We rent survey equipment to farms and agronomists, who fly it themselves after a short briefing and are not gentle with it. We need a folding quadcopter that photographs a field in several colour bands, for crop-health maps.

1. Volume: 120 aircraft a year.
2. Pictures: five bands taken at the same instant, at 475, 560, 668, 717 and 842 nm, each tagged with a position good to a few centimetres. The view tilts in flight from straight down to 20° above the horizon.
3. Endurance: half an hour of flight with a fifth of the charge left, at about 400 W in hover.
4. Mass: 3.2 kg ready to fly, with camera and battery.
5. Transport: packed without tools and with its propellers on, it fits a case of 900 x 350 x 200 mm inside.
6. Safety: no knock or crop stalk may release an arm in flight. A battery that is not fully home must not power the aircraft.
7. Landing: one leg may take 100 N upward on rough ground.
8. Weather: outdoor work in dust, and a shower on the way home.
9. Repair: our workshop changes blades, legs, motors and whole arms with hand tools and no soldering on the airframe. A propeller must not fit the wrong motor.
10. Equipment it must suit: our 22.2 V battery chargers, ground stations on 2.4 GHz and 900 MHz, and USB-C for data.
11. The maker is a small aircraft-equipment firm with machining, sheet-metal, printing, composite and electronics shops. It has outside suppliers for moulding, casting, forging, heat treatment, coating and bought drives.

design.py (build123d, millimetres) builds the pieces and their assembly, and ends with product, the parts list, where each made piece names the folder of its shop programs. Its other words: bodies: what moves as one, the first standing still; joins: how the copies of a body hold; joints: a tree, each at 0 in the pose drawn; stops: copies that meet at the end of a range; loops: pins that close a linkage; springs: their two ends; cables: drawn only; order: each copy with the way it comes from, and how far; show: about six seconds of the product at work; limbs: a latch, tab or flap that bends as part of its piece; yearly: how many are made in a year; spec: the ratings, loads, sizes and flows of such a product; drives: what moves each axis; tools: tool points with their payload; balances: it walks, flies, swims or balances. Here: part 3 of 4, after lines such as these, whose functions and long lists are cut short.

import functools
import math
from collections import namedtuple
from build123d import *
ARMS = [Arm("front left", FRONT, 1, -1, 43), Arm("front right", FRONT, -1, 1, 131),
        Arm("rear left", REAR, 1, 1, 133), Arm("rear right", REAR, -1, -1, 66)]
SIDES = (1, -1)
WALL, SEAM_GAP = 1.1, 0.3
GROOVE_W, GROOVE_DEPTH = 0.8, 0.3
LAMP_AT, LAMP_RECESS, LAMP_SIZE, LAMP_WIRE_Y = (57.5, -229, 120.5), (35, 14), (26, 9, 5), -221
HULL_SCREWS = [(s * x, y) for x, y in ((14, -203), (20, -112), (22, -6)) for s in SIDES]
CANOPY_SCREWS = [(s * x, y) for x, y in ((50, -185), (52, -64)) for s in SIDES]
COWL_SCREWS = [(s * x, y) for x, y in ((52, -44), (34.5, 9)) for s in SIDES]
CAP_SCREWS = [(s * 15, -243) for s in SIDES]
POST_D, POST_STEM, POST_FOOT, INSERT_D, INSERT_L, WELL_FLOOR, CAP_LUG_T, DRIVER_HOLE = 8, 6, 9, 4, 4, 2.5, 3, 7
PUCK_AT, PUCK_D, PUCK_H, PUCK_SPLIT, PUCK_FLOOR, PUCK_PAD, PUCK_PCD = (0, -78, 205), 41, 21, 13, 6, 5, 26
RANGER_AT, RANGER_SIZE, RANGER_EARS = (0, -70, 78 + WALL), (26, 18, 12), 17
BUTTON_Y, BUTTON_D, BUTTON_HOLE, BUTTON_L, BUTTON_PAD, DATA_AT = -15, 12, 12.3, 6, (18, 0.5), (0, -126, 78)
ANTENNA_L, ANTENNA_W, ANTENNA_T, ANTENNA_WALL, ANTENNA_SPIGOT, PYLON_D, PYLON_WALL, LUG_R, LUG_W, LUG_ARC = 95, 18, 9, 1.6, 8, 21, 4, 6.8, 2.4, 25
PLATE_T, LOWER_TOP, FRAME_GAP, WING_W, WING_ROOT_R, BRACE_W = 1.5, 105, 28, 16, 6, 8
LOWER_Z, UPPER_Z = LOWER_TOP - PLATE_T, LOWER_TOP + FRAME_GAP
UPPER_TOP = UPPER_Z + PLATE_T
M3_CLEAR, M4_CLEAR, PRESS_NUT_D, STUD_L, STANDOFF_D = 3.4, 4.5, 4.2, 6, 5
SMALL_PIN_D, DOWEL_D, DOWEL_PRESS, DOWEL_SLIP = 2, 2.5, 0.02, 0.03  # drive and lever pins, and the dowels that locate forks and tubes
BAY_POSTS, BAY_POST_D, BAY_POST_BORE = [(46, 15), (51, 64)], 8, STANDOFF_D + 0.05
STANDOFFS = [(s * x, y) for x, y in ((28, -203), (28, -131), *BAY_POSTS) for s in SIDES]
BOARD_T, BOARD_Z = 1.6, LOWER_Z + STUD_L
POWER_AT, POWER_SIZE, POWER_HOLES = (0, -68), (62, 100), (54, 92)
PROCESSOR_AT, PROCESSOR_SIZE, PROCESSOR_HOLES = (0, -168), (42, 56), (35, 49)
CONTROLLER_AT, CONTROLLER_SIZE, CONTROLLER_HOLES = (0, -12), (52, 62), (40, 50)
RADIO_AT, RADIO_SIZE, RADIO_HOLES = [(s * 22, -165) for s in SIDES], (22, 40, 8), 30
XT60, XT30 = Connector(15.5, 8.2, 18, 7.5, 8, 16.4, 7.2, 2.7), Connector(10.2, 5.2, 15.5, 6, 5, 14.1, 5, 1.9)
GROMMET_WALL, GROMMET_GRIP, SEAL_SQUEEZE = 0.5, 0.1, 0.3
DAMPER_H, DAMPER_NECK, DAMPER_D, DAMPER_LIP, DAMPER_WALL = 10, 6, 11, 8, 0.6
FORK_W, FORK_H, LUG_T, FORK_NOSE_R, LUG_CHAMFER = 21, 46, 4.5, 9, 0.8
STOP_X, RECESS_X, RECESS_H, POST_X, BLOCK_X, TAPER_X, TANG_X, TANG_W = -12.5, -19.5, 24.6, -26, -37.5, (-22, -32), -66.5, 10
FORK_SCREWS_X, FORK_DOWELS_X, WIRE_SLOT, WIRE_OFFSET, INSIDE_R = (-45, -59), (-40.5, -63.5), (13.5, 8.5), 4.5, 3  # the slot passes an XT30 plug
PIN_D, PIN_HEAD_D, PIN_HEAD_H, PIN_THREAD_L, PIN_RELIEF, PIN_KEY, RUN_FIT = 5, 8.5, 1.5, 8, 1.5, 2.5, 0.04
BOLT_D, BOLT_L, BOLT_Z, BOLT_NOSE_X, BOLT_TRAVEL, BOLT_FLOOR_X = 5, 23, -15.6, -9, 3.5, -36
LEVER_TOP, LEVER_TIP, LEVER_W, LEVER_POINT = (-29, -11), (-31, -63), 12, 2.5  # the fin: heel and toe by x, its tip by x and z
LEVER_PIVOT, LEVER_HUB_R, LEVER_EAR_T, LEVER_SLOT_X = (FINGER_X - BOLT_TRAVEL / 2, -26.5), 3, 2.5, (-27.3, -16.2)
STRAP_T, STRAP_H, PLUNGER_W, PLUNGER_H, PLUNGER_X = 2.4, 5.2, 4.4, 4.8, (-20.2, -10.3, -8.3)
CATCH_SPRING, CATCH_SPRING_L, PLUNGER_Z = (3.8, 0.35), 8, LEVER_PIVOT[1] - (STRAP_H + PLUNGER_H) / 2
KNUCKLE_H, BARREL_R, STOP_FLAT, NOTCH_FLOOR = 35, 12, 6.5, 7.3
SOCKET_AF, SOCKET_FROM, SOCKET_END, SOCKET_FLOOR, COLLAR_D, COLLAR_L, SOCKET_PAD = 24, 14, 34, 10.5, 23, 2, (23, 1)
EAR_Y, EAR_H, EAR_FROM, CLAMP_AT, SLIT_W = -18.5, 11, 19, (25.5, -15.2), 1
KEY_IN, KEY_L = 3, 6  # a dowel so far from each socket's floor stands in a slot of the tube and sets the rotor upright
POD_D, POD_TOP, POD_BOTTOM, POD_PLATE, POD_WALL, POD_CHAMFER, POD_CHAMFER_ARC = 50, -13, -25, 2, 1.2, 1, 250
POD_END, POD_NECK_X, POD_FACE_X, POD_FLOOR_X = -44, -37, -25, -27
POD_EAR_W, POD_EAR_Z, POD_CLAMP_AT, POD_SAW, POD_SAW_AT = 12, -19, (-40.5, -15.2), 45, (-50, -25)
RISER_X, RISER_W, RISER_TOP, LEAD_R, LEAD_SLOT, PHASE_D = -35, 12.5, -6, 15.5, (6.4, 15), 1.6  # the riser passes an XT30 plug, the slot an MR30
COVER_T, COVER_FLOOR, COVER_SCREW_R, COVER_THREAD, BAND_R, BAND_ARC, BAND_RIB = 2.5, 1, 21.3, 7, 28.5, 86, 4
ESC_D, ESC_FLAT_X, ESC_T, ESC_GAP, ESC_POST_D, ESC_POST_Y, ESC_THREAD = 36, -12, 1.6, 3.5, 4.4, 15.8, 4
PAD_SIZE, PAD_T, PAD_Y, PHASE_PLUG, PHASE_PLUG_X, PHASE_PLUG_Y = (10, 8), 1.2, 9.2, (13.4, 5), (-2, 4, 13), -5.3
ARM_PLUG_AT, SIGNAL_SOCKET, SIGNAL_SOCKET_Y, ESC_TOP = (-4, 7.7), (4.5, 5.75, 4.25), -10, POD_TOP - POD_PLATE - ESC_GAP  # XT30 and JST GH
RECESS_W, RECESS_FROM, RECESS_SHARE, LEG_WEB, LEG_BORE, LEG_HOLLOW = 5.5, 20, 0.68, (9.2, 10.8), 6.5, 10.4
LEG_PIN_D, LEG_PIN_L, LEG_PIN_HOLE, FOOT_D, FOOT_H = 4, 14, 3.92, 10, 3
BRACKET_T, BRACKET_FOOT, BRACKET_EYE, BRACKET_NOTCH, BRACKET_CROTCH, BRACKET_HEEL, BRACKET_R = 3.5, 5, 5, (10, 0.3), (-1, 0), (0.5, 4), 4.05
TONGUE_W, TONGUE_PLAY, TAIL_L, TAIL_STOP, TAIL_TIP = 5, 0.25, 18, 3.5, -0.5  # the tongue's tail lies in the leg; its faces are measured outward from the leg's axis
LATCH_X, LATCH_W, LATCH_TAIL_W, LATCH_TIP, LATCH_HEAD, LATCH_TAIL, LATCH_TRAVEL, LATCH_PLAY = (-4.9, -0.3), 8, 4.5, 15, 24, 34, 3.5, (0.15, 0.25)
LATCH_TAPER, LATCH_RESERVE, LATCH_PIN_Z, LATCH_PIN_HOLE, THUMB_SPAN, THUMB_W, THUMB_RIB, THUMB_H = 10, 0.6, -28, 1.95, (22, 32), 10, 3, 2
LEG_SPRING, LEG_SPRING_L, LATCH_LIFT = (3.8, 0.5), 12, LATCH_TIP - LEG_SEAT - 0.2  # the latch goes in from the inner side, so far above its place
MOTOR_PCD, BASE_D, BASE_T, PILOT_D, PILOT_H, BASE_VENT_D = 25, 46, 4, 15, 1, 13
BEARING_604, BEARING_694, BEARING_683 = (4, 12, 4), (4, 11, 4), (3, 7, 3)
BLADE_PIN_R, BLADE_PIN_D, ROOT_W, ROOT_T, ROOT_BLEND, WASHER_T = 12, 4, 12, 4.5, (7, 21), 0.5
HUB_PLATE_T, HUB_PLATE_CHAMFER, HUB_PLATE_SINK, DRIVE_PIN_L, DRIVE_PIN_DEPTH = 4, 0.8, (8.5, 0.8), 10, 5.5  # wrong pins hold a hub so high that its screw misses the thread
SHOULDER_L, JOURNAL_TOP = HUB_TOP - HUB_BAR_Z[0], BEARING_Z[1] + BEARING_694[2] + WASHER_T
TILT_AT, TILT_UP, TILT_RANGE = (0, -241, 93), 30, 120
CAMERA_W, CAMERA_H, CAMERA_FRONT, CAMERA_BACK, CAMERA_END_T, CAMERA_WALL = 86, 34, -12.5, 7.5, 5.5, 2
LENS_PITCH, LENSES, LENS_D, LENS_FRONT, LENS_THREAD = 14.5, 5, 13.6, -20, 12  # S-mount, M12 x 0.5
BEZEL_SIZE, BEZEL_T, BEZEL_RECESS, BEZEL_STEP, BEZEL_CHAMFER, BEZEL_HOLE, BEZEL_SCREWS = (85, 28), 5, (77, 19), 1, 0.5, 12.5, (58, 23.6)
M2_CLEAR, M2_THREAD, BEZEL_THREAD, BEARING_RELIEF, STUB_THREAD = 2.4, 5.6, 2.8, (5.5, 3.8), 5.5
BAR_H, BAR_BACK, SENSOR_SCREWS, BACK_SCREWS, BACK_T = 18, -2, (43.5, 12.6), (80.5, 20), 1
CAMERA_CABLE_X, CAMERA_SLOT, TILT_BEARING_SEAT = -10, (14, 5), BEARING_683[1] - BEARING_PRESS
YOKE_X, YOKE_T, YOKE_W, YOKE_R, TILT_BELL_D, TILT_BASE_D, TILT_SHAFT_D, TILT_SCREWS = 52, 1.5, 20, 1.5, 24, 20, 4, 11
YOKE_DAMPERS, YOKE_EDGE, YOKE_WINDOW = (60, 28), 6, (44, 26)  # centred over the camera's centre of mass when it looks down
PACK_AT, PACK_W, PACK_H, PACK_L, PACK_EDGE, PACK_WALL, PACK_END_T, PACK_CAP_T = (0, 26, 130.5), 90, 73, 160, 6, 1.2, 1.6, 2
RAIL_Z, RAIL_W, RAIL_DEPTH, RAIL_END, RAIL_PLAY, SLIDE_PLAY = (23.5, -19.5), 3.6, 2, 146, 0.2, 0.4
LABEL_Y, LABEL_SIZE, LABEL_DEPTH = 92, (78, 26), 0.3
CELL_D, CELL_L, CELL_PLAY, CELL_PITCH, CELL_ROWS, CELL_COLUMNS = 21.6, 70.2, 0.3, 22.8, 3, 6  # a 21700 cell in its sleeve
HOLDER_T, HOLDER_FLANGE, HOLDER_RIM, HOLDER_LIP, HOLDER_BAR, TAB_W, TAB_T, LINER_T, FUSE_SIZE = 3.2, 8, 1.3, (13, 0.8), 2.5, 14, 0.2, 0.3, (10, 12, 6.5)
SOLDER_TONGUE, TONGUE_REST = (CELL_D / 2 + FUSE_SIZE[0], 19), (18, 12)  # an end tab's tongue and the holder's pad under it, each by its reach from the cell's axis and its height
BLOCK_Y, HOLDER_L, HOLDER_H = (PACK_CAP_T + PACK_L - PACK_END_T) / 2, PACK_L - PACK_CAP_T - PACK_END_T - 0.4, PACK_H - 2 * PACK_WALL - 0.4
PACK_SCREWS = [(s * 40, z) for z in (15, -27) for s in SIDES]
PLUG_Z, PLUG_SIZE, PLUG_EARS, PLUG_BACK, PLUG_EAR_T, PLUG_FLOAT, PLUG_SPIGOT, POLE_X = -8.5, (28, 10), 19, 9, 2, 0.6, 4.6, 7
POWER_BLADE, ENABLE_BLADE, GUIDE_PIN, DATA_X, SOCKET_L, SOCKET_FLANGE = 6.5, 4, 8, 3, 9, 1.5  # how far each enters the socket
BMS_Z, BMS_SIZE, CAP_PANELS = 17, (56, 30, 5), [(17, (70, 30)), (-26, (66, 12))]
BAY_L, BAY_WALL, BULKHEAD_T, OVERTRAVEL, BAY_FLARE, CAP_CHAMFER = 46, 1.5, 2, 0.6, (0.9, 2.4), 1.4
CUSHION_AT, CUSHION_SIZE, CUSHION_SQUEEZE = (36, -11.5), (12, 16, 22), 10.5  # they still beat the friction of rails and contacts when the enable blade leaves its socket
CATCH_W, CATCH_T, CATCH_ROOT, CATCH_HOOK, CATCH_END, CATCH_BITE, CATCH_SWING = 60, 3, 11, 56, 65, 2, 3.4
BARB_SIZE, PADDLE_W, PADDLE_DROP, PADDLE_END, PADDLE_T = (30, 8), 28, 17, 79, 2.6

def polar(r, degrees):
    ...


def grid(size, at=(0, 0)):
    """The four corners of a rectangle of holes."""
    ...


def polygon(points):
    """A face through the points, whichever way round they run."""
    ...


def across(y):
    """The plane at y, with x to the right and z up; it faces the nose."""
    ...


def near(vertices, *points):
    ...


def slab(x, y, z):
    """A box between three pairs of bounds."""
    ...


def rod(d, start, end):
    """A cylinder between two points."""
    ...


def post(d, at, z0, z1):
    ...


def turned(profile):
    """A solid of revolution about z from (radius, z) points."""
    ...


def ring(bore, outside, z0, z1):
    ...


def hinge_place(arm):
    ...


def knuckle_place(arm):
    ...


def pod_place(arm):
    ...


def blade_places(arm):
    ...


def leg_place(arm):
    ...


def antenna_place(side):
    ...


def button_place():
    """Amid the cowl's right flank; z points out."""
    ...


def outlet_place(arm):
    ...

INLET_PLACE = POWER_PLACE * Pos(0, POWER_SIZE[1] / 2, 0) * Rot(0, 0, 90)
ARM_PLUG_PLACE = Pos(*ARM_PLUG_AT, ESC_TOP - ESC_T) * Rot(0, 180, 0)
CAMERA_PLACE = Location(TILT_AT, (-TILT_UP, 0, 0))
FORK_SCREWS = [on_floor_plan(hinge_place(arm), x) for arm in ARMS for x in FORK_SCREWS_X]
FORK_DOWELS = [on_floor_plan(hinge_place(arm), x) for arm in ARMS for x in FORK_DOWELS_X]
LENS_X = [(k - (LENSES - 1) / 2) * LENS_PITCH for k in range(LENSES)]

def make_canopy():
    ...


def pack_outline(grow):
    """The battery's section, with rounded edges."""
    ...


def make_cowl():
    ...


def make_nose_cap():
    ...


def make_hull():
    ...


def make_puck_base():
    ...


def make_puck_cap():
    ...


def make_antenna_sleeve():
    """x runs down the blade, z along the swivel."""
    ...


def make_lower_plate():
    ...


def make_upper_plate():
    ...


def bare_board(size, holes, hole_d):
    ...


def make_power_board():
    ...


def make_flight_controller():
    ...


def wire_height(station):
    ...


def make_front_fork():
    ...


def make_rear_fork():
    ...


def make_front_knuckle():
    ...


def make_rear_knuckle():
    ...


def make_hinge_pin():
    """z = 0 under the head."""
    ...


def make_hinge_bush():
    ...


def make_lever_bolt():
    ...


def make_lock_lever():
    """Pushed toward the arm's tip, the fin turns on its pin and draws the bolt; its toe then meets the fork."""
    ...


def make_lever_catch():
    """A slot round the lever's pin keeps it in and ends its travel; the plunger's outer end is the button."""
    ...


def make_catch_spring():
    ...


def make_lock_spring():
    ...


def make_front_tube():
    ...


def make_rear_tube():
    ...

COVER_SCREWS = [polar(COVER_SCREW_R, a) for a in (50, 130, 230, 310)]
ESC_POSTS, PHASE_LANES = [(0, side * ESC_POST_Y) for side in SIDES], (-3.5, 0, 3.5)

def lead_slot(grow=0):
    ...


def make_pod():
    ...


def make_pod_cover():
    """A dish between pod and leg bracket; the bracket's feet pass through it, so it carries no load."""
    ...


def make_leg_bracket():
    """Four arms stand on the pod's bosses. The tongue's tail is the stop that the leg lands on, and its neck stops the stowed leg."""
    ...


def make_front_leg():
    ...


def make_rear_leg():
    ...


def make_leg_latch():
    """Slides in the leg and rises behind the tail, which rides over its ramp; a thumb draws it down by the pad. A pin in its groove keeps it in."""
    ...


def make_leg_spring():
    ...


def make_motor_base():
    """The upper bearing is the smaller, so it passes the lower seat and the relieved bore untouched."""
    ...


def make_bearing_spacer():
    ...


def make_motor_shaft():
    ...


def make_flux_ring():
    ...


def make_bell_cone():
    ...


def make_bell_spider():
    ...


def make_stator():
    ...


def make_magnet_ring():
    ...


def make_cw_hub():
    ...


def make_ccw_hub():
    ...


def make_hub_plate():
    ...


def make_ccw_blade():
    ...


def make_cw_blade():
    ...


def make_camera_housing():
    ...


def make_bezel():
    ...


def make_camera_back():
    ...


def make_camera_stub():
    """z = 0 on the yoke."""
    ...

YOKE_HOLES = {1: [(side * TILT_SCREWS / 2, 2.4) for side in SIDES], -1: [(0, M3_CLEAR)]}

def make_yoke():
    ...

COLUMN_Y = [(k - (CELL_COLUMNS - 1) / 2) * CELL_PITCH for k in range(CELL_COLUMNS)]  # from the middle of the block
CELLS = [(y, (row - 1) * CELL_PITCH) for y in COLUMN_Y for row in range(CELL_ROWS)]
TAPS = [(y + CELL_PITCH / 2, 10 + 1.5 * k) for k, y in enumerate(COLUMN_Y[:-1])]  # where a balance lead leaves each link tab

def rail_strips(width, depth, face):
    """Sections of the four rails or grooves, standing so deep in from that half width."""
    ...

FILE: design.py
def make_battery_case():
    floor = -PACK_H / 2
    with BuildPart() as case:
        with BuildSketch(across(PACK_L)):
            add(pack_outline(0))
        extrude(amount=PACK_L - PACK_CAP_T)
        fillet(case.edges().group_by(Axis.Y)[-1], 2)
        with BuildSketch(across(PACK_L - PACK_END_T)):
            add(pack_outline(-PACK_WALL))
            add(rail_strips(RAIL_W + 2 * PACK_WALL, RAIL_DEPTH, PACK_W / 2 - PACK_WALL), mode=Mode.SUBTRACT)
        extrude(amount=PACK_L, mode=Mode.SUBTRACT)
        with BuildSketch(across(RAIL_END)):
            add(rail_strips(RAIL_W, RAIL_DEPTH, PACK_W / 2))
        extrude(amount=RAIL_END, mode=Mode.SUBTRACT)
        for x, z in PACK_SCREWS:
            add(slab((math.copysign(37.2, x), math.copysign(PACK_W / 2 - 0.7, x)), (PACK_CAP_T, 12), (z - 3, z + 3)))
            add(rod(1.8, (x, 0, z), (x, 10, z)), mode=Mode.SUBTRACT)
        add([slab((a * (CELL_L / 2 + 0.1), a * (CELL_L / 2 + 1.3)), (PACK_CAP_T + 2, PACK_L - 1), (b * (floor + 0.7), b * (floor + PACK_WALL + 1.5)))
             for a in SIDES for b in SIDES])  # guides for the cell holders
        with BuildSketch(Plane.YZ):  # barb for the catch
            tip, toe = floor - CATCH_BITE - SLIDE_PLAY, CATCH_HOOK - BARB_SIZE[1]
            add(polygon([(CATCH_HOOK, floor + 0.5), (CATCH_HOOK, tip), (CATCH_HOOK - 1.5, tip), (toe, floor), (toe, floor + 0.5)]))
        extrude(amount=BARB_SIZE[0] / 2, both=True)
        for side in SIDES:  # seams along the top
            x = side * (PACK_W / 2 - PACK_EDGE - 0.5)
            add(slab((x - 0.3, x + 0.3), (0, PACK_L), (PACK_H / 2 - 0.4, PACK_H)), mode=Mode.SUBTRACT)
            with BuildSketch(Plane.YZ.offset(side * PACK_W / 2)):
                with Locations((LABEL_Y, sum(RAIL_Z) / 2)):
                    RectangleRounded(*LABEL_SIZE, 3)
            extrude(amount=-side * LABEL_DEPTH, mode=Mode.SUBTRACT)
        add(rod(BUTTON_HOLE, (0, PACK_L - 4, 0), (0, PACK_L, 0)), mode=Mode.SUBTRACT)
    return case.part


def make_battery_cap():
    with BuildPart() as cap:
        with BuildSketch(across(PACK_CAP_T)):
            add(pack_outline(0))
        extrude(amount=PACK_CAP_T)
        chamfer(cap.edges().group_by(Axis.Y)[0], CAP_CHAMFER)
        with BuildSketch(across(PACK_CAP_T)):
            add(rail_strips(RAIL_W, RAIL_DEPTH, PACK_W / 2))
            with Locations(*PACK_SCREWS):
                Circle(1.3)
        extrude(amount=PACK_CAP_T, mode=Mode.SUBTRACT)
        with BuildSketch(across(0)):  # sunk panels over and under the socket
            for z, size in CAP_PANELS:
                with Locations((0, z)):
                    RectangleRounded(*size, 4)
        extrude(amount=PACK_WALL - PACK_CAP_T, mode=Mode.SUBTRACT)
        add([slab((-25, 25), (PACK_CAP_T, PACK_CAP_T + 3), (side * (PACK_H / 2 - PACK_WALL - 0.2), side * (PACK_H / 2 - PACK_WALL - 1.6))) for side in SIDES])
        for grow, y, depth, mode in ((3, 6, 5, Mode.ADD), (0.1, 6, 6, Mode.SUBTRACT), (SOCKET_FLANGE + 0.2, SOCKET_FLANGE, SOCKET_FLANGE, Mode.SUBTRACT)):  # a seat with a shoulder for the socket
            with BuildSketch(across(y)):
                with Locations((0, PLUG_Z)):
                    add(plug_outline(grow))
            extrude(amount=depth, mode=mode)
    return cap.part


def make_cell_holder():
    """The outer face is at x = 0. A lip covers the rim of each cell's positive end."""
    r, gaps = (CELL_D + CELL_PLAY) / 2, [y for y, _ in TAPS]
    with BuildPart() as holder:
        with BuildSketch(Plane.YZ):
            Rectangle(2 * COLUMN_Y[-1], HOLDER_H)
            with GridLocations(0, HOLDER_H - HOLDER_BAR, 1, 2):
                Rectangle(HOLDER_L, HOLDER_BAR)
            with Locations(*CELLS[:CELL_ROWS], *CELLS[-CELL_ROWS:]):
                Circle(r + HOLDER_RIM)
            with Locations((COLUMN_Y[-1], 0)):
                RectangleRounded(*TONGUE_REST, 3, align=(Align.MIN, Align.CENTER))
            with Locations(*CELLS):
                Circle(r, mode=Mode.SUBTRACT)
            for z, d in ((CELL_PITCH / 2, 8), (HOLDER_H / 2 - 4, 4.5)):
                with Locations(*((y, side * z) for y in gaps for side in SIDES)):
                    Circle(d / 2, mode=Mode.SUBTRACT)
        extrude(amount=-HOLDER_T)
        with BuildSketch(Plane.YZ):
            with GridLocations(0, HOLDER_H - HOLDER_RIM, 1, 2):
                Rectangle(HOLDER_L, HOLDER_RIM)
        extrude(amount=-HOLDER_FLANGE)
        with BuildSketch(Plane.YZ):
            with Locations(*(at for k, at in enumerate(CELLS) if k // CELL_ROWS % 2)):
                Circle(r + 0.3)
                Circle(HOLDER_LIP[0] / 2, mode=Mode.SUBTRACT)
        extrude(amount=-HOLDER_LIP[1])
    return holder.part


def make_tab_liner():
    """Fish paper over the tabs of one side, pierced where the balance leads meet them."""
    with BuildPart() as liner:
        with BuildSketch():
            RectangleRounded(2 * COLUMN_Y[-1] + CELL_D, 2 * CELL_PITCH + CELL_D - 2, 8)
            with Locations(*TAPS):
                Circle(1.5, mode=Mode.SUBTRACT)
        extrude(amount=LINER_T)
    return liner.part


def plug_outline(grow):
    """The blade connector's section, keyed by two cut corners."""
    with BuildSketch() as outline:
        Rectangle(PLUG_SIZE[0] + 2 * grow, PLUG_SIZE[1] + 2 * grow)
        chamfer(outline.vertices().group_by(Axis.Y)[-1], 2)
    return outline.sketch


BAY_FLOOR, WASHER_Y = -PACK_H / 2 - SLIDE_PLAY, -PLUG_BACK - PLUG_EAR_T - 0.05


def battery_catch():
    """A tongue with a window that springs up round the pack's barb, and a paddle with room above it for a finger."""
    under, shelf = BAY_FLOOR - CATCH_T, BAY_FLOOR - PADDLE_DROP
    with BuildPart() as catch:
        with BuildSketch(Plane.YZ):
            root = -OVERTRAVEL - BULKHEAD_T
            add(polygon([(root, BAY_FLOOR), (CATCH_END - 5, BAY_FLOOR), (CATCH_END, under + 1), (CATCH_END, under), (CATCH_ROOT, under), (CATCH_ROOT - 6, under - 2), (root, under - 2)]))
        extrude(amount=CATCH_W / 2, both=True)
        with BuildSketch(Plane.YZ) as paddle:
            ahead = CATCH_END - PADDLE_T
            add(polygon([(ahead, under), (CATCH_END, under), (CATCH_END, shelf), (PADDLE_END, shelf), (PADDLE_END, shelf - PADDLE_T), (ahead, shelf - PADDLE_T)]))
            fillet(near(paddle.vertices(), (CATCH_END, shelf), (ahead, shelf - PADDLE_T)), 2)
        extrude(amount=PADDLE_W / 2, both=True)
        half = BARB_SIZE[0] / 2 + 2 * SLIDE_PLAY
        add(slab((-half, half), (CATCH_HOOK - BARB_SIZE[1] - 2 * OVERTRAVEL, CATCH_HOOK), (under, BAY_FLOOR)), mode=Mode.SUBTRACT)
    return catch.part


def make_battery_bay():
    """Each side wall is the web of a beam whose flanges are the two frame plates; two standoffs in reamed posts tie it to them."""
    face, back, (flare, lead) = -OVERTRAVEL, -OVERTRAVEL - BULKHEAD_T, BAY_FLARE
    cushions, cushion_y = [(side * CUSHION_AT[0], CUSHION_AT[1]) for side in SIDES], CUSHION_SQUEEZE - CUSHION_SIZE[2]
    low, high, wall = LOWER_TOP - PACK_AT[2], UPPER_Z - PACK_AT[2], PACK_W / 2 + SLIDE_PLAY + BAY_WALL
    (fore_x, fore_y), (aft_x, aft_y) = ((x, y - PACK_AT[1]) for x, y in BAY_POSTS)
    with BuildPart() as bay:
        with BuildSketch(across(BAY_L)):
            add(pack_outline(SLIDE_PLAY + BAY_WALL))
        extrude(amount=BAY_L - back)
        for y, grow in ((face, 0), (BAY_L - lead, 0), (BAY_L, flare)):
            with BuildSketch(across(y)):
                add(pack_outline(SLIDE_PLAY + grow))
        loft(ruled=True, mode=Mode.SUBTRACT)
        for side in SIDES:  # the rails carry the pack; their ends are tapered
            with BuildSketch(Plane.YZ.offset(side * (PACK_W / 2 + SLIDE_PLAY))):
                half = [(face, RAIL_W / 2 - RAIL_PLAY), (BAY_L - 2.5 * lead, RAIL_W / 2 - RAIL_PLAY), (BAY_L - lead, 0.5)]
                with Locations(*((0, z) for z in RAIL_Z)):
                    add(polygon([*half, *((y, -z) for y, z in reversed(half))]))
            extrude(amount=-side * RAIL_DEPTH)
        for grow, y, mode in ((WALL, cushion_y - WALL, Mode.ADD), (0.3, cushion_y, Mode.SUBTRACT)):  # pockets for the cushions
            with BuildSketch(across(face)):
                with Locations(*cushions):
                    Rectangle(CUSHION_SIZE[0] + 2 * grow, CUSHION_SIZE[1] + 2 * grow)
            extrude(amount=face - y, mode=mode)
        with BuildSketch(across(face)):
            with Locations((0, 17)):
                RectangleRounded(46, 28, 6)
            with Locations((0, PLUG_Z)):
                add(plug_outline(PLUG_FLOAT))
            with Locations(*PACK_SCREWS):
                Circle(2.8)
        extrude(amount=BULKHEAD_T, mode=Mode.SUBTRACT)
        with BuildSketch():
            with Locations((0, BAY_L / 2)):
                RectangleRounded(66, BAY_L - 16, 6)
        extrude(amount=PACK_H, mode=Mode.SUBTRACT)
        add(slab((-CATCH_W / 2 - 1, CATCH_W / 2 + 1), (CATCH_ROOT, BAY_L), (BAY_FLOOR - 5, BAY_FLOOR + 0.1)), mode=Mode.SUBTRACT)
        add([battery_catch(), *(slab((side * CATCH_W / 2, side * (CATCH_W / 2 - 2)), (back - 3, back), (BAY_FLOOR - CATCH_T - 2, PLUG_Z)) for side in SIDES)])
        add(slab((-CATCH_W / 2, CATCH_W / 2), (back - 6, back), (low + 4, low + 4 + WALL)))  # a rib stiffens the bulkhead below the plug
        for side in SIDES:
            with BuildSketch(Plane.XY.offset(low)):
                add(polygon([(side * x, y) for x, y in ((wall, fore_y), (wall, back), (wall - 2.5, back), (wall - 2.5, fore_y))]))
                add(polygon([(side * x, y) for x, y in ((wall, aft_y - 11), (aft_x + 2, aft_y - 3), (aft_x + 2, aft_y + 3), (wall, BAY_L - 1))]))
                with Locations((side * fore_x, fore_y), (side * aft_x, aft_y)):
                    Circle(BAY_POST_D / 2)
                    Circle(BAY_POST_BORE / 2, mode=Mode.SUBTRACT)
            extrude(amount=high - low)
            on_ear = lambda d, y0, y1: rod(d, (side * PLUG_EARS, y0, PLUG_Z), (side * PLUG_EARS, y1, PLUG_Z))  # the plug floats on two spigots
            add([on_ear(8, -PLUG_BACK, back + 0.5), on_ear(PLUG_SPIGOT, WASHER_Y, -PLUG_BACK)])
            add(on_ear(1.8, WASHER_Y, face - 1), mode=Mode.SUBTRACT)
    return bay.part


# ================================================================ Bought parts
HEADS = {"ISO4762": {2: (3.8, 2, 1.5), 2.5: (4.5, 2.5, 2), 3: (5.5, 3, 2.5)}, "ISO7380": {2.5: (4.7, 1.4, 1.5), 3: (5.7, 1.65, 2), 4: (7.6, 2.2, 2.5)},
         "ISO7045": {2: (4, 1.6, 1.3)}, "TAPPING": {2.2: (4.2, 1.8, 1.3)}}


@functools.cache
def screw(kind, d, length):
    head, high, key = HEADS[kind][d]
    crown = [(head / 2, high - 0.2), (head / 2 - 0.2, high)] if kind == "ISO4762" else [(head / 2, high * 0.2), (head * 0.42, high * 0.6), (head * 0.27, high)]
    tip = [(0.2, -length), (d / 2, 0.8 * d - length)] if kind == "TAPPING" else [(0.38 * d, -length), (d / 2, 0.12 * d - length)]
    with BuildPart() as piece:
        add(turned([(0, -length), *tip, (d / 2, 0), (head / 2, 0), *crown, (0, high)]))
        with BuildSketch(Plane.XY.offset(high)):
            RegularPolygon(key / 2, 6, major_radius=False)
        extrude(amount=-0.55 * high, mode=Mode.SUBTRACT)
    return piece.part


def dowel(d, length):
    c = d / 10
    return turned([(0, 0), (d / 2 - c, 0), (d / 2, c), (d / 2, length - c), (d / 2 - c, length), (0, length)])


def bearing_rings(bore, outside, width):
    step, middle = (outside - bore) * 0.16, width / 2
    track = lambda r: [(r, 0), (r, middle - step / 2), (r + step / 2, middle - step / 4), (r + step / 2, middle + step / 4), (r, middle + step / 2), (r, width)]
    return (turned([(d / 2, width), (d / 2, 0), *track(bore / 2 + step + gap)]) for d, gap in ((bore, 0), (outside, 0.05)))


def make_locknut():
    with BuildPart() as nut:
        with BuildSketch():
            RegularPolygon(3.5, 6, major_radius=False)
        extrude(amount=3.2)
        add(post(6.6, (0, 0), 3.2, 5))
        add(post(4, (0, 0), 0, 5), mode=Mode.SUBTRACT)
    return nut.part


def make_shaft_clip():
    with BuildPart() as clip:
        add(ring(3.2, 7, 0, 0.6))
        add(slab((0, 4), (-1.35, 1.35), (0, 0.6)), mode=Mode.SUBTRACT)
    return clip.part


def make_blade_screw():
    """z = 0 under the head."""
    r, end = (BLADE_PIN_D - RUN_FIT / 2) / 2, -SHOULDER_L - HUB_PLATE_T
    with BuildPart() as piece:
        add(turned([(0, 2), (3.3, 2), (3.5, 1.8), (3.5, 0), (r, 0), (r, -SHOULDER_L), (1.5, -SHOULDER_L), (1.5, end + 0.3), (1.2, end), (0, end)]))
        with BuildSketch(Plane.XY.offset(2)):
            RegularPolygon(1, 6, major_radius=False)
        extrude(amount=-1.5, mode=Mode.SUBTRACT)
    return piece.part


def make_press_nut():
    return turned([(1.5, -0.9), (PRESS_NUT_D / 2, -0.9), (PRESS_NUT_D / 2, 0), (3.15, 0), (3.15, 1.5), (1.5, 1.5)])


def make_frame_standoff():
    return turned([(1.5, 0), (STANDOFF_D / 2, 0), (STANDOFF_D / 2, FRAME_GAP), (1.5, FRAME_GAP)])


def make_damper():
    """A hollow ball with a neck and a lip at each end."""
    neck, lip, t, r = DAMPER_NECK / 2, DAMPER_LIP / 2, BOARD_T, DAMPER_D / 2
    end, mirrored = [(lip - DAMPER_WALL - 0.4, 1), (2, 1), (2, -t - 1.2), (neck, -t - 1.2), (lip, -t), (neck, -t), (neck, 0), (lip, 0), (lip, 1)], lambda p: (p[0], DAMPER_H - p[1])
    with BuildPart() as damper:
        with BuildSketch(Plane.XZ):
            with BuildLine():
                Polyline(*end)
                Polyline(*map(mirrored, end))
                for start, belly in ((end[0], r - DAMPER_WALL), (end[-1], r)):
                    ThreePointArc(start, (belly, DAMPER_H / 2), mirrored(start))
            make_face()
        revolve(axis=Axis.Z)
    return damper.part


def phase_connector(x0, x1, wall=0):
    return keyed_bar(PHASE_PLUG[0] - 2 * wall, PHASE_PLUG[1] - 2 * wall, x0, x1, ESC_TOP - ESC_T - PHASE_PLUG[1] + wall).moved(Pos(0, PHASE_PLUG_Y, 0))


def make_speed_controller():
    """The motor's leads pass its flat. All three sockets are on its underside, and the transistors' two heat spreaders on top."""
    under, (_, mouth, back), (deep, wide, high) = ESC_TOP - ESC_T, PHASE_PLUG_X, SIGNAL_SOCKET
    signal = lambda length, wall: slab((ESC_FLAT_X, ESC_FLAT_X + length), (SIGNAL_SOCKET_Y - wide / 2 + wall, SIGNAL_SOCKET_Y + wide / 2 - wall), (under - high + wall, under - wall))
    with BuildPart() as esc:
        add(post(ESC_D, (0, 0), under, ESC_TOP))
        split(bisect_by=Plane.YZ.offset(ESC_FLAT_X), keep=Keep.TOP)
        with BuildSketch(Plane.XY.offset(ESC_TOP)):
            with GridLocations(0, 2 * PAD_Y, 1, 2):
                Rectangle(*PAD_SIZE)
        extrude(amount=ESC_GAP - PAD_T)
        add([phase_connector(mouth, back), keyed_bar(XT30.width, XT30.height, -XT30.length, 0, 0).moved(ARM_PLUG_PLACE), signal(deep, 0)])
        add([phase_connector(mouth, mouth + 5, 0.72), xt_tongue(XT30, 0.72).moved(ARM_PLUG_PLACE), signal(1, 0.8), *(post(M2_CLEAR, at, under, ESC_TOP) for at in ESC_POSTS)], mode=Mode.SUBTRACT)
    return esc.part


def make_phase_plug():
    start, mouth, _ = PHASE_PLUG_X
    with BuildPart() as plug:
        add([phase_connector(start, mouth, 0.1), phase_connector(mouth, mouth + 5, 0.7)])
    return plug.part


def make_lead_grommet():
    """Slit, so that it goes over the three motor leads after their plug has passed; pressing it in shuts the slit."""
    with BuildPart() as seal:
        extrude(lead_slot(SEAL_SQUEEZE), amount=POD_PLATE)
        extrude(lead_slot(0.8), amount=-GROMMET_WALL)
        with BuildSketch():  # a sleeve keeps the leads off the motor's base
            SlotCenterToCenter(2 * PHASE_LANES[-1], PHASE_D + 2, rotation=90)
        extrude(amount=POD_PLATE + BASE_T)
        add([post(PHASE_D, (0, y), -1, POD_PLATE + BASE_T) for y in PHASE_LANES], mode=Mode.SUBTRACT)
    return seal.part


def make_lens_barrel():
    """Along z, which is the way that it looks; z = 0 at its front."""
    r, back = LENS_D / 2, LENS_FRONT - BAR_BACK + 3.5
    return turned([(r - 1.3, 0), (r - 0.3, 0), (r, -0.3), (r, -3), (LENS_THREAD / 2, -3), (LENS_THREAD / 2, back), (r - 2.8, back), (r - 2.8, -4), (r - 1.3, -4)])


def make_lens_glass():
    r = LENS_D / 2 - 1.32
    with BuildPart() as glass:
        with BuildSketch(Plane.XZ):
            with BuildLine():
                Polyline((0, -0.4), (0, -4), (r, -4), (r, -1.6))
                RadiusArc((r, -1.6), (0, -0.4), -13.2)
            make_face()
        revolve(axis=Axis.Z)
    return glass.part


def make_sensor_board():
    with BuildPart() as board:
        add(slab((-35.5, 35.5), (BAR_BACK, BAR_BACK + BOARD_T), (-BAR_H / 2, BAR_H / 2)))
        add([slab((x - 3.5, x + 3.5), (BAR_BACK - 1.2, BAR_BACK), (-3, 3)) for x in LENS_X])
        add(slab((CAMERA_CABLE_X - 5, CAMERA_CABLE_X + 5), (BAR_BACK, BAR_BACK + 4), (-2, 2)))
        add([rod(2.3, (x, BAR_BACK, z), (x, BAR_BACK + 2, z)) for x, z in grid(SENSOR_SCREWS)], mode=Mode.SUBTRACT)
    return board.part


TILT_SPLIT = YOKE_X - 2


def make_tilt_stator():
    with BuildPart() as stator:
        add(rod(TILT_BASE_D, (CAMERA_W / 2 + 1.2, 0, 0), (YOKE_X, 0, 0)))
        add([rod(2, (YOKE_X - 3.5, y, 0), (YOKE_X, y, 0)) for y, _ in YOKE_HOLES[1]], mode=Mode.SUBTRACT)
    return stator.part


def make_tilt_rotor():
    half = CAMERA_W / 2
    with BuildPart() as rotor:
        add([rod(TILT_BELL_D, (half, 0, 0), (TILT_SPLIT - 0.1, 0, 0)), rod(TILT_SHAFT_D - 0.02, (half - CAMERA_END_T, 0, 0), (half, 0, 0))])
        add([rod(TILT_BASE_D + 0.06, (half + 1.1, 0, 0), (YOKE_X, 0, 0)), slab((0, half - 0.5), (1.5, 3), (-3, 3))], mode=Mode.SUBTRACT)
    return rotor.part


def make_processor():
    with BuildPart() as unit:
        add(bare_board(PROCESSOR_SIZE, PROCESSOR_HOLES, 3.2))
        add(slab((-14, 14), (-19, 19), (BOARD_T, 6)))
        add([slab((x - 0.5, x + 0.5), (-19, 19), (6, 16)) for x in range(-12, 13, 4)])
        add([slab((-11, 11), (side * 23, side * 28), (BOARD_T, 6)) for side in SIDES])
    return unit.part


def make_radio():
    w, length, h = RADIO_SIZE
    with BuildPart() as radio:
        with BuildSketch():
            RectangleRounded(w, length, 2)
        extrude(amount=h)
        add([post(3, (0, side * RADIO_HOLES / 2), 0, 6) for side in SIDES], mode=Mode.SUBTRACT)
    return radio.part


def make_rangefinder():
    w, length, h = RANGER_SIZE
    with BuildPart() as unit:
        add(slab((-w / 2, w / 2), (-length / 2, length / 2), (0.2, h)))
        add(slab((-RANGER_EARS - 3, RANGER_EARS + 3), (-3, 3), (6, 10)))
        for side in SIDES:
            add(post(9, (side * 5, 0), -1, 1))
            add(post(2.6, (side * RANGER_EARS, 0), 0, h), mode=Mode.SUBTRACT)
    return unit.part


def make_button():
    """z = 0 on the panel, the cap above it."""
    r = BUTTON_D / 2
    return turned([(0, 1.6), (r - 2, 1.6), (r - 2, 1), (r + 1, 1), (r + 1, 0), (r, 0), (r, -BUTTON_L), (0, -BUTTON_L)])


def make_data_socket():
    r = BUTTON_D / 2
    with BuildPart() as socket:
        add(turned([(0, 1), (r + 1, 1), (r + 1, 0), (r, 0), (r, -BUTTON_L - 2), (0, -BUTTON_L - 2)]))
        with BuildSketch(Plane.XY.offset(1)):
            SlotOverall(8.34, 2.56)  # USB Type-C
        extrude(amount=-6.2, mode=Mode.SUBTRACT)
    return socket.part


def make_panel_nut():
    with BuildPart() as nut:
        with BuildSketch():
            RegularPolygon(7, 6, major_radius=False)
            Circle(BUTTON_D / 2, mode=Mode.SUBTRACT)
        extrude(amount=2)
    return nut.part


def grommet(outline, length, flanges=()):
    """A rubber liner for a hole of this outline, along z, with a flange at each of these levels."""
    with BuildPart() as liner:
        extrude(outline, amount=length)
        for z in flanges:
            extrude(Pos(0, 0, z) * offset(outline, 0.8, mode=Mode.PRIVATE), amount=GROMMET_WALL)
        extrude(Pos(0, 0, -1) * offset(outline, -GROMMET_WALL, mode=Mode.PRIVATE), amount=length + 2, mode=Mode.SUBTRACT)
    return liner.part


def keyed_bar(width, height, x0, x1, lift):
    """A connector's section, with two cut corners, along x."""
    with BuildPart() as bar:
        with BuildSketch(Plane.YZ.offset(x0)) as section:
            with Locations((0, lift + height / 2)):
                Rectangle(width, height)
            chamfer(section.vertices().group_by(Axis.X)[0], height / 4)
        extrude(amount=x1 - x0)
    return bar.part


def xt_tongue(xt, wall):
    return keyed_bar(xt.width - 2 * wall, xt.height - 2 * wall, -xt.nose, 0, wall)


def xt_pair(xt):
    """The board's half and the lead's half of an XT connector; x = 0 on the board's edge, z = 0 on its top."""
    with BuildPart() as socket:
        add([keyed_bar(xt.width, xt.height, -xt.length, 0, 0), *(post(xt.hole - 0.3, (-xt.pins_back, side * xt.pitch / 2), -BOARD_T - 1, 1) for side in SIDES)])
        add(xt_tongue(xt, 0.72), mode=Mode.SUBTRACT)
    with BuildPart() as plug:
        add([keyed_bar(xt.width, xt.height, 0, xt.grip, 0), xt_tongue(xt, 0.7)])
    return socket.part, plug.part


def make_lamp():
    with BuildPart() as lamp:
        with BuildSketch():
            RectangleRounded(*LAMP_SIZE[:2], 3)
        extrude(amount=LAMP_SIZE[2])
        chamfer(lamp.edges().group_by(Axis.Z)[-1], 1.2)
        add(slab((-GROOVE_W / 2, GROOVE_W / 2), (-LAMP_SIZE[1], LAMP_SIZE[1]), (LAMP_SIZE[2] - 0.5, LAMP_SIZE[2])), mode=Mode.SUBTRACT)
    return lamp.part


def make_cell():
    return turned([(0, -CELL_L / 2), (CELL_D / 2 - 0.5, -CELL_L / 2), (CELL_D / 2, 0.5 - CELL_L / 2), (CELL_D / 2, CELL_L / 2 - 1.5), (CELL_D / 2 - 0.5, CELL_L / 2 - 1),
                   (5, CELL_L / 2 - 1), (5, CELL_L / 2), (0, CELL_L / 2)])


def cell_tab(columns):
    """An end tab has a solder tongue beyond the cells, toward +y."""
    with BuildPart() as tab:
        with BuildSketch(Plane.YZ):
            RectangleRounded((columns - 1) * CELL_PITCH + TAB_W, (CELL_ROWS - 1) * CELL_PITCH + TAB_W, 3)
            if columns == 1:
                RectangleRounded(*SOLDER_TONGUE, 2, align=(Align.MIN, Align.CENTER))
        extrude(amount=TAB_T / 2, both=True)
    return tab.part


def plug_contacts(grow, deeper):
    """Two tapered guide pins meet first, then the power and data blades, and last the short blade that enables the pack."""
    blades = [(0, 0.4, ENABLE_BLADE), *((side * x, half, POWER_BLADE) for x, half in ((POLE_X, 1), (DATA_X, 0.4)) for side in SIDES)]
    r, end = 1.5 + grow, GUIDE_PIN + deeper
    pin = turned([(0, -OVERTRAVEL), (r, -OVERTRAVEL), (r, end - 2), (r if grow else 0.4, end), (0, end)])
    return [*(slab((x - half - grow, x + half + grow), (-OVERTRAVEL, length + deeper), (PLUG_Z - 2.5 - grow, PLUG_Z + 2.5 + grow)) for x, half, length in blades),
            *(pin.moved(Location((side * (PLUG_SIZE[0] / 2 - 3), 0, PLUG_Z - 1), (-90, 0, 0))) for side in SIDES)]


def make_pack_socket():
    with BuildPart() as socket:
        for grow, length in ((0.05, SOCKET_L), (SOCKET_FLANGE, SOCKET_FLANGE)):
            with BuildSketch(across(length)):
                with Locations((0, PLUG_Z)):
                    add(plug_outline(grow))
            extrude(amount=length)
        add(plug_contacts(0.02, OVERTRAVEL + 0.1), mode=Mode.SUBTRACT)
    return socket.part


def make_bay_plug():
    ears = (-PLUG_BACK - PLUG_EAR_T, -PLUG_BACK)
    with BuildPart() as plug:
        with BuildSketch(across(-OVERTRAVEL)):
            with Locations((0, PLUG_Z)):
                add(plug_outline(0))
        extrude(amount=PLUG_BACK - OVERTRAVEL)
        add([slab((-PLUG_EARS - 4.4, PLUG_EARS + 4.4), ears, (PLUG_Z - 5, PLUG_Z + 5)), *plug_contacts(0, 0)])
        add([rod(PLUG_SPIGOT + 2 * PLUG_FLOAT, *((side * PLUG_EARS, y, PLUG_Z) for y in ears)) for side in SIDES], mode=Mode.SUBTRACT)
    return plug.part


# ================================================================ Assembly
FLIP, TO_X, TO_Y, TO_NOSE = Rot(180, 0, 0), Rot(0, 90, 0), Rot(-90, 0, 0), Rot(90, 0, 0)  # each turns z to that side
PACK_PLACE, YOKE_PLACE = Location(PACK_AT), Location(TILT_AT)
FRONT_ARMS, REAR_ARMS = ARMS[:2], ARMS[2:]
TAB_X, LINER_X, BLOCK_PLACE = CELL_L / 2 + TAB_T / 2, CELL_L / 2 + TAB_T + LINER_T / 2, PACK_PLACE * Pos(0, BLOCK_Y, 0)
LINK_TABS = [(TAB_X if k % 2 else -TAB_X, y, 0) for k, (y, _) in enumerate(TAPS)]
END_TABS = [(TAB_X, COLUMN_Y[k], 0) for k in (0, -1)]

if __name__ == "__main__":
    m3x6, m3x12 = screw("ISO7380", 3, 6), screw("ISO4762", 3, 12)
    m2x4, m2x6, tapping = screw("ISO7045", 2, 4), screw("ISO7045", 2, 6), screw("TAPPING", 2.2, 9.5)
    front_fork, rear_fork, front_knuckle, rear_knuckle = make_front_fork(), make_rear_fork(), make_front_knuckle(), make_rear_knuckle()
    front_tube, rear_tube, front_leg, rear_leg = make_front_tube(), make_rear_tube(), make_front_leg(), make_rear_leg()
    hinge_pin, bush, locknut, lock_spring = make_hinge_pin(), make_hinge_bush(), make_locknut(), make_lock_spring()
    lever, pod, pod_cover, esc = make_lock_lever(), make_pod(), make_pod_cover(), make_speed_controller()
    lever_bolt, lever_pin, drive_pin, latch_pin, tube_key, fork_dowel = make_lever_bolt(), dowel(SMALL_PIN_D, 12), dowel(SMALL_PIN_D, DRIVE_PIN_L), dowel(SMALL_PIN_D, 8), dowel(DOWEL_D, KEY_L), dowel(DOWEL_D, 8)
    pad, phase_plug = slab(*((-size / 2, size / 2) for size in PAD_SIZE), (-PAD_T, 0)), make_phase_plug()
    leg_pin, leg_spring, latch, bracket = dowel(LEG_PIN_D, LEG_PIN_L), make_leg_spring(), make_leg_latch(), make_leg_bracket()
    lever_catch, catch_spring = make_lever_catch(), make_catch_spring()
    foot = turned([(0, 0), (FOOT_D / 2, 0), (FOOT_D / 2 - 0.8, -FOOT_H), (0, -FOOT_H)])
    base, spacer, shaft, clip, stator = make_motor_base(), make_bearing_spacer(), make_motor_shaft(), make_shaft_clip(), make_stator()
    flux_ring, magnets, cone, spider = make_flux_ring(), make_magnet_ring(), make_bell_cone(), make_bell_spider()
    (lower_inner, lower_outer), (upper_inner, upper_outer), (tilt_inner, tilt_outer) = (bearing_rings(*size) for size in (BEARING_604, BEARING_694, BEARING_683))
    cw_hub, ccw_hub, hub_plate, cw_blade, ccw_blade = make_cw_hub(), make_ccw_hub(), make_hub_plate(), make_cw_blade(), make_ccw_blade()
    blade_screw, slide_washer, wave_washer, preload_washer = make_blade_screw(), ring(4.1, 10, 0, WASHER_T), ring(4.3, 9, 0, WASHER_T), ring(4.2, 6.2, -WASHER_T, 0)
    press_nut, board_stud, standoff, insert = make_press_nut(), ring(3, PRESS_NUT_D, 0, STUD_L), make_frame_standoff(), ring(3, INSERT_D, -INSERT_L, 0)
    damper, radio, lamp, button, sleeve = make_damper(), make_radio(), make_lamp(), make_button(), make_antenna_sleeve()
    radiator, swivel_washer, swivel_ring = slab((10, ANTENNA_L - 3.5), (-5, 5), (ANTENNA_WALL, ANTENNA_WALL + 0.8)), ring(8.4, 16, 0, 0.5), ring(ANTENNA_SPIGOT - 0.1, 15, 0, 1.3)
    barrel, glass, band_filter = make_lens_barrel(), make_lens_glass(), post(10, (0, 0), -1, 0)
    cell, holder, link_tab, end_tab = make_cell(), make_cell_holder(), cell_tab(2), cell_tab(1)
    liner, plug_washer = make_tab_liner(), ring(2.7, 8, 0, 0.8)
    fuse = slab((0, FUSE_SIZE[2]), *((-size / 2, size / 2) for size in FUSE_SIZE[:2]))
    cushion = slab((-CUSHION_SIZE[0] / 2, CUSHION_SIZE[0] / 2), (CUSHION_SQUEEZE - CUSHION_SIZE[2], 0.3), (-CUSHION_SIZE[1] / 2, CUSHION_SIZE[1] / 2))  # drawn squeezed
    (inlet, inlet_plug), (outlet, outlet_plug), panel_nut = xt_pair(XT60), xt_pair(XT30), make_panel_nut()
    fork_grommet = grommet(offset(SlotOverall(*WIRE_SLOT), GROMMET_GRIP), RECESS_X - POST_X, [RECESS_X - POST_X])
    pod_grommet = grommet(offset(RectangleRounded(POD_FLOOR_X - RISER_X, RISER_W, INSIDE_R + 0.05), GROMMET_GRIP), 8)
    lead_grommet = make_lead_grommet()
    camera_grommet = grommet(SlotOverall(*CAMERA_SLOT), BACK_T, [-GROMMET_WALL, BACK_T])

    lens_places = [CAMERA_PLACE * Pos(x, LENS_FRONT, 0) * TO_NOSE for x in LENS_X]
    all_blades = [place for arm in ARMS for place in blade_places(arm)]
    board_holes = [*grid(POWER_HOLES, POWER_AT), *grid(PROCESSOR_HOLES, PROCESSOR_AT)]
    tilt_bearing = CAMERA_PLACE * Pos(-CAMERA_W / 2, 0, 0) * TO_X

    assembly = Compound(children=[
        Pos(0, 0, LOWER_Z) * make_lower_plate(),  # Lower plate-1
        Pos(0, 0, UPPER_Z) * make_upper_plate(),  # Upper plate-1
        *[Pos(*at, LOWER_TOP) * standoff for at in STANDOFFS],  # Frame standoff
        *[Pos(*at, LOWER_Z) * FLIP * m3x6 for at in [*FORK_SCREWS, *STANDOFFS]],  # Lower frame screw, thread lock
        *[Pos(*at, UPPER_TOP) * m3x6 for at in [*FORK_SCREWS, *STANDOFFS]],  # Upper frame screw, thread lock
        *[Pos(*at, LOWER_Z - 1) * fork_dowel for at in FORK_DOWELS],  # Fork dowel
        *[Pos(*at, UPPER_Z - LUG_T) * tube_key for at in FORK_DOWELS],  # Upper fork dowel
        *[Pos(*at, LOWER_TOP) * press_nut for at in HULL_SCREWS],  # Hull nut
        *[Pos(*at, UPPER_Z) * FLIP * press_nut for at in CAP_SCREWS],  # Nose cap nut
        *[Pos(*at, LOWER_Z) * board_stud for at in board_holes],  # Board standoff
        *[Pos(*at, BOARD_Z + BOARD_T) * m3x6 for at in board_holes],  # Board screw, thread lock
        Pos(*POWER_AT, BOARD_Z) * make_power_board(),  # Power board-1
        INLET_PLACE * inlet,  # Supply socket-1
        INLET_PLACE * inlet_plug,  # Supply plug-1
        *[outlet_place(arm) * outlet for arm in ARMS],  # Motor socket
        *[outlet_place(arm) * outlet_plug for arm in ARMS],  # Motor plug
        Pos(*PROCESSOR_AT, BOARD_Z) * make_processor(),  # Image processor-1
        Pos(*CONTROLLER_AT, UPPER_TOP + DAMPER_H) * make_flight_controller(),  # Flight controller-1
        *[Pos(*at, UPPER_TOP) * damper for at in grid(CONTROLLER_HOLES, CONTROLLER_AT)],  # Controller damper
        Pos(*RADIO_AT[0], UPPER_TOP) * radio,  # Video radio-1
        Pos(*RADIO_AT[1], UPPER_TOP) * radio,  # Telemetry radio-1
        *[Pos(x, y + side * RADIO_HOLES / 2, UPPER_Z) * FLIP * m3x6 for x, y in RADIO_AT for side in SIDES],  # Radio screw, thread lock
        Location() * make_canopy(),  # Canopy-1
        Location() * make_cowl(),  # Cowl-1
        Location() * make_hull(),  # Hull-1
        Location() * make_nose_cap(),  # Nose cap-1
        *[Pos(*at, UPPER_TOP) * FLIP * insert for at in [*CANOPY_SCREWS, *COWL_SCREWS]],  # Cover insert
        *[Pos(*at, UPPER_Z) * FLIP * m3x6 for at in [*CANOPY_SCREWS, *COWL_SCREWS]],  # Cover screw, thread lock
        *[Pos(*at, LOWER_Z - WELL_FLOOR) * FLIP * m3x6 for at in HULL_SCREWS],  # Hull screw, thread lock
        *[Pos(*at, UPPER_TOP + CAP_LUG_T) * m3x6 for at in CAP_SCREWS],  # Nose cap screw, thread lock
        Pos(PUCK_AT) * make_puck_base(),  # Puck base-1
        Pos(PUCK_AT) * make_puck_cap(),  # Puck cap-1
        Pos(PUCK_AT) * post(34, (0, 0), PUCK_FLOOR, PUCK_FLOOR + 12),  # RTK receiver-1
        *[Pos(PUCK_AT) * Pos(*polar(PUCK_PCD / 2, a), -PUCK_PAD) * FLIP * tapping for a in (90, 210, 330)],  # Puck screw
        Pos(RANGER_AT) * make_rangefinder(),  # Rangefinder-1
        *[Pos(RANGER_AT) * Pos(side * RANGER_EARS, 0, 10) * tapping for side in SIDES],  # Rangefinder screw
        button_place() * button,  # Arming button-1
        button_place() * Pos(0, 0, -WALL - 2 * BUTTON_PAD[1]) * FLIP * panel_nut,  # Arming button nut-1
        Pos(DATA_AT) * FLIP * make_data_socket(),  # Data socket-1
        Pos(DATA_AT) * Pos(0, 0, WALL) * panel_nut,  # Belly nut-1
        *[Location(Plane((side * LAMP_AT[0], *LAMP_AT[1:]), (0, 1, 0), (side, 0, 0))) * lamp for side in SIDES],  # Navigation lamp
        *[antenna_place(side) * sleeve for side in SIDES],  # Antenna sleeve
        *[antenna_place(side) * radiator for side in SIDES],  # Antenna radiator
        *[antenna_place(side) * Pos(0, 0, -PYLON_WALL) * FLIP * swivel_washer for side in SIDES],  # Antenna wave washer
        *[antenna_place(side) * Pos(0, 0, -PYLON_WALL - 0.5) * FLIP * swivel_ring for side in SIDES],  # Antenna push-on ring
        YOKE_PLACE * make_yoke(),  # Camera yoke-1
        *[Pos(*at, UPPER_TOP) * damper for at in grid(YOKE_DAMPERS, TILT_AT)],  # Camera damper
        YOKE_PLACE * make_tilt_stator(),  # Tilt motor stator-1
        CAMERA_PLACE * make_tilt_rotor(),  # Tilt motor rotor-1
        *[YOKE_PLACE * Pos(YOKE_X + YOKE_T, y, 0) * TO_X * m2x4 for y, _ in YOKE_HOLES[1]],  # Tilt motor screw, thread lock
        YOKE_PLACE * Pos(-YOKE_X, 0, 0) * TO_X * make_camera_stub(),  # Camera stub-1
        YOKE_PLACE * Pos(-YOKE_X - YOKE_T, 0, 0) * TO_X * FLIP * m3x6,  # Stub screw, thread lock-1
        tilt_bearing * tilt_inner,  # Tilt bearing inner ring-1
        tilt_bearing * tilt_outer,  # Tilt bearing outer ring-1
        CAMERA_PLACE * make_camera_housing(),  # Camera housing-1
        CAMERA_PLACE * make_bezel(),  # Lens bezel-1
        *[CAMERA_PLACE * Pos(x, CAMERA_FRONT + CAMERA_WALL, z) * TO_Y * m2x4 for x, z in grid(BEZEL_SCREWS)],  # Bezel screw, thread lock
        *[place * barrel for place in lens_places],  # Lens barrel
        *[place * glass for place in lens_places],  # Lens glass
        *[place * Pos(0, 0, LENS_FRONT - BAR_BACK + 3.5) * band_filter for place in lens_places],  # Band filter
        CAMERA_PLACE * make_sensor_board(),  # Sensor board-1
        *[CAMERA_PLACE * Pos(x, BAR_BACK + BOARD_T, z) * TO_Y * m2x6 for x, z in grid(SENSOR_SCREWS)],  # Sensor screw, thread lock
        CAMERA_PLACE * Pos(BACK_SCREWS[0] / 2, CAMERA_BACK, 0) * TO_Y * turned([(0, 0), (1.5, 0), (1.5, -5.6), (1, -6), (0, -6)]),  # Tilt set screw, thread lock-1
        CAMERA_PLACE * Pos(0, CAMERA_BACK, 0) * TO_Y * make_camera_back(),  # Camera back-1
        CAMERA_PLACE * Pos(CAMERA_CABLE_X, CAMERA_BACK, 0) * TO_Y * camera_grommet,  # Camera grommet-1
        *[CAMERA_PLACE * Pos(x, CAMERA_BACK + BACK_T, z) * TO_Y * m2x6 for x, z in grid(BACK_SCREWS)],  # Camera back screw, thread lock
        PACK_PLACE * make_battery_bay(),  # Battery bay-1
        PACK_PLACE * make_bay_plug(),  # Bay plug-1
        *[PACK_PLACE * Pos(side * PLUG_EARS, WASHER_Y, PLUG_Z) * TO_NOSE * plug_washer for side in SIDES],  # Bay plug washer
        *[PACK_PLACE * Pos(side * PLUG_EARS, WASHER_Y - 0.8, PLUG_Z) * TO_NOSE * tapping for side in SIDES],  # Bay plug screw
        *[PACK_PLACE * Pos(side * CUSHION_AT[0], 0, CUSHION_AT[1]) * cushion for side in SIDES],  # Bay cushion
        PACK_PLACE * make_battery_case(),  # Battery case-1
        PACK_PLACE * make_battery_cap(),  # Battery cap-1
        *[PACK_PLACE * Pos(x, 0, z) * TO_NOSE * tapping for x, z in PACK_SCREWS],  # Battery cap screw
        PACK_PLACE * make_pack_socket(),  # Battery socket-1
        PACK_PLACE * Pos(0, PACK_CAP_T, BMS_Z) * slab((-BMS_SIZE[0] / 2, BMS_SIZE[0] / 2), (0, BMS_SIZE[2]), (-BMS_SIZE[1] / 2, BMS_SIZE[1] / 2)),  # Battery management board-1
        PACK_PLACE * Pos(0, PACK_L, 0) * TO_Y * button,  # Battery button-1
        PACK_PLACE * Pos(0, PACK_L - PACK_END_T, 0) * TO_NOSE * panel_nut,  # Battery button nut-1
        *[BLOCK_PLACE * Rot(0, 0, turn) * Pos(CELL_L / 2, 0, 0) * holder for turn in (0, 180)],  # Cell holder
        *[BLOCK_PLACE * Pos(0, y, z) * Rot(0, 90 if k // CELL_ROWS % 2 else -90, 0) * cell for k, (y, z) in enumerate(CELLS)],  # Cell
        *[BLOCK_PLACE * Pos(at) * link_tab for at in LINK_TABS],  # Link tab
        *[BLOCK_PLACE * Pos(at) * turn * end_tab for at, turn in zip(END_TABS, (FLIP, Location()))],  # End tab
        *[BLOCK_PLACE * Location(Plane.YZ.offset(side * LINER_X - LINER_T / 2)) * liner for side in SIDES],  # Tab liner
        BLOCK_PLACE * Pos(END_TABS[1]) * Pos(TAB_T / 2, SOLDER_TONGUE[0] - FUSE_SIZE[0] / 2, 0) * fuse,  # Battery fuse-1
        *[hinge_place(arm) * front_fork for arm in FRONT_ARMS],  # Front fork
        *[hinge_place(arm) * rear_fork for arm in REAR_ARMS],  # Rear fork
        *[hinge_place(arm) * Location(Plane.YZ.shift_origin((0, 0, wire_height(arm.station))).offset(POST_X)) * fork_grommet for arm in ARMS],  # Fork grommet
        *[hinge_place(arm) * Pos(0, 0, FORK_H / 2 - PIN_HEAD_H) * hinge_pin for arm in ARMS],  # Hinge pin
        *[hinge_place(arm) * Pos(0, 0, -FORK_H / 2) * FLIP * locknut for arm in ARMS],  # Hinge locknut
        *[hinge_place(arm) * Pos(BOLT_NOSE_X, 0, BOLT_Z) * TO_X * lever_bolt for arm in ARMS],  # Lever bolt
        *[hinge_place(arm) * Pos(BOLT_FLOOR_X, 0, BOLT_Z) * TO_X * lock_spring for arm in ARMS],  # Lock spring
        *[hinge_place(arm) * lever for arm in ARMS],  # Lock lever
        *[hinge_place(arm) * Pos(LEVER_PIVOT[0], -LEVER_W / 2, LEVER_PIVOT[1]) * TO_Y * lever_pin for arm in ARMS],  # Lever pin
        *[hinge_place(arm) * lever_catch for arm in ARMS],  # Lever catch
        *[hinge_place(arm) * Pos(PLUNGER_X[0] - CATCH_SPRING_L, 0, PLUNGER_Z) * TO_X * catch_spring for arm in ARMS],  # Catch spring
        *[knuckle_place(arm) * front_knuckle for arm in FRONT_ARMS],  # Front knuckle
        *[knuckle_place(arm) * rear_knuckle for arm in REAR_ARMS],  # Rear knuckle
        *[hinge_place(arm) * turn * Pos(0, 0, KNUCKLE_H / 2) * bush for arm in ARMS for turn in (Location(), FLIP)],  # Hinge bush
        *[knuckle_place(arm) * Pos(*CLAMP_AT, -EAR_H / 2) * FLIP * screw("ISO4762", 3, 10) for arm in ARMS],  # Knuckle clamp screw, thread lock
        *[hinge_place(arm) * front_tube for arm in FRONT_ARMS],  # Front tube
        *[hinge_place(arm) * rear_tube for arm in REAR_ARMS],  # Rear tube
        *[place * Pos(0, SOCKET_AF / 2, 0) * TO_NOSE * tube_key for arm in ARMS for place in (knuckle_place(arm) * Pos(SOCKET_FLOOR + KEY_IN, 0, 0), pod_place(arm) * Pos(POD_FLOOR_X - KEY_IN, 0, 0))],  # Tube key
        *[pod_place(arm) * pod for arm in ARMS],  # Motor pod
        *[pod_place(arm) * Pos((RISER_X + POD_FLOOR_X) / 2, 0, POD_TOP - POD_PLATE) * pod_grommet for arm in ARMS],  # Pod grommet
        *[pod_place(arm) * Pos(-LEAD_R, 0, POD_TOP - POD_PLATE) * lead_grommet for arm in ARMS],  # Lead grommet
        *[pod_place(arm) * Pos(POD_CLAMP_AT[0], POD_EAR_W / 2, POD_CLAMP_AT[1]) * TO_Y * m3x12 for arm in ARMS],  # Pod clamp screw, thread lock
        *[pod_place(arm) * Pos(0, side * PAD_Y, POD_TOP - POD_PLATE) * pad for arm in ARMS for side in SIDES],  # Thermal pad
        *[pod_place(arm) * esc for arm in ARMS],  # Speed controller
        *[pod_place(arm) * phase_plug for arm in ARMS],  # Phase plug
        *[pod_place(arm) * Pos(*at, ESC_TOP - ESC_T) * FLIP * screw("ISO7045", 2, 5) for arm in ARMS for at in ESC_POSTS],  # Controller screw, thread lock
        *[pod_place(arm) * ARM_PLUG_PLACE * outlet_plug for arm in ARMS],  # Arm plug
        *[pod_place(arm) * pod_cover for arm in ARMS],  # Pod cover
        *[pod_place(arm) * bracket for arm in ARMS],  # Leg bracket
        *[pod_place(arm) * Pos(*at, POD_BOTTOM - COVER_T - BRACKET_T) * FLIP * screw("ISO7380", 2.5, 12) for arm in ARMS for at in COVER_SCREWS],  # Pod cover screw, thread lock
        *[leg_place(arm) * front_leg for arm in FRONT_ARMS],  # Front leg
        *[leg_place(arm) * rear_leg for arm in REAR_ARMS],  # Rear leg
        *[leg_place(arm) * Pos(0, -LEG_PIN_L / 2, 0) * TO_Y * leg_pin for arm in ARMS],  # Leg pin
        *[leg_place(arm) * Pos(0, TONGUE_W / 2, 0) * TO_Y * wave_washer for arm in ARMS],  # Leg wave washer
        *[leg_place(arm) * Pos(0, -TONGUE_W / 2, 0) * TO_NOSE * slide_washer for arm in ARMS],  # Leg washer
        *[leg_place(arm) * latch for arm in ARMS],  # Leg latch
        *[leg_place(arm) * Pos(LEG_WEB[0] / 2, 0, LATCH_PIN_Z) * TO_X * FLIP * latch_pin for arm in ARMS],  # Latch pin
        *[leg_place(arm) * Pos(sum(LATCH_X) / 2, 0, -LATCH_TAIL - LEG_SPRING_L) * leg_spring for arm in ARMS],  # Leg spring
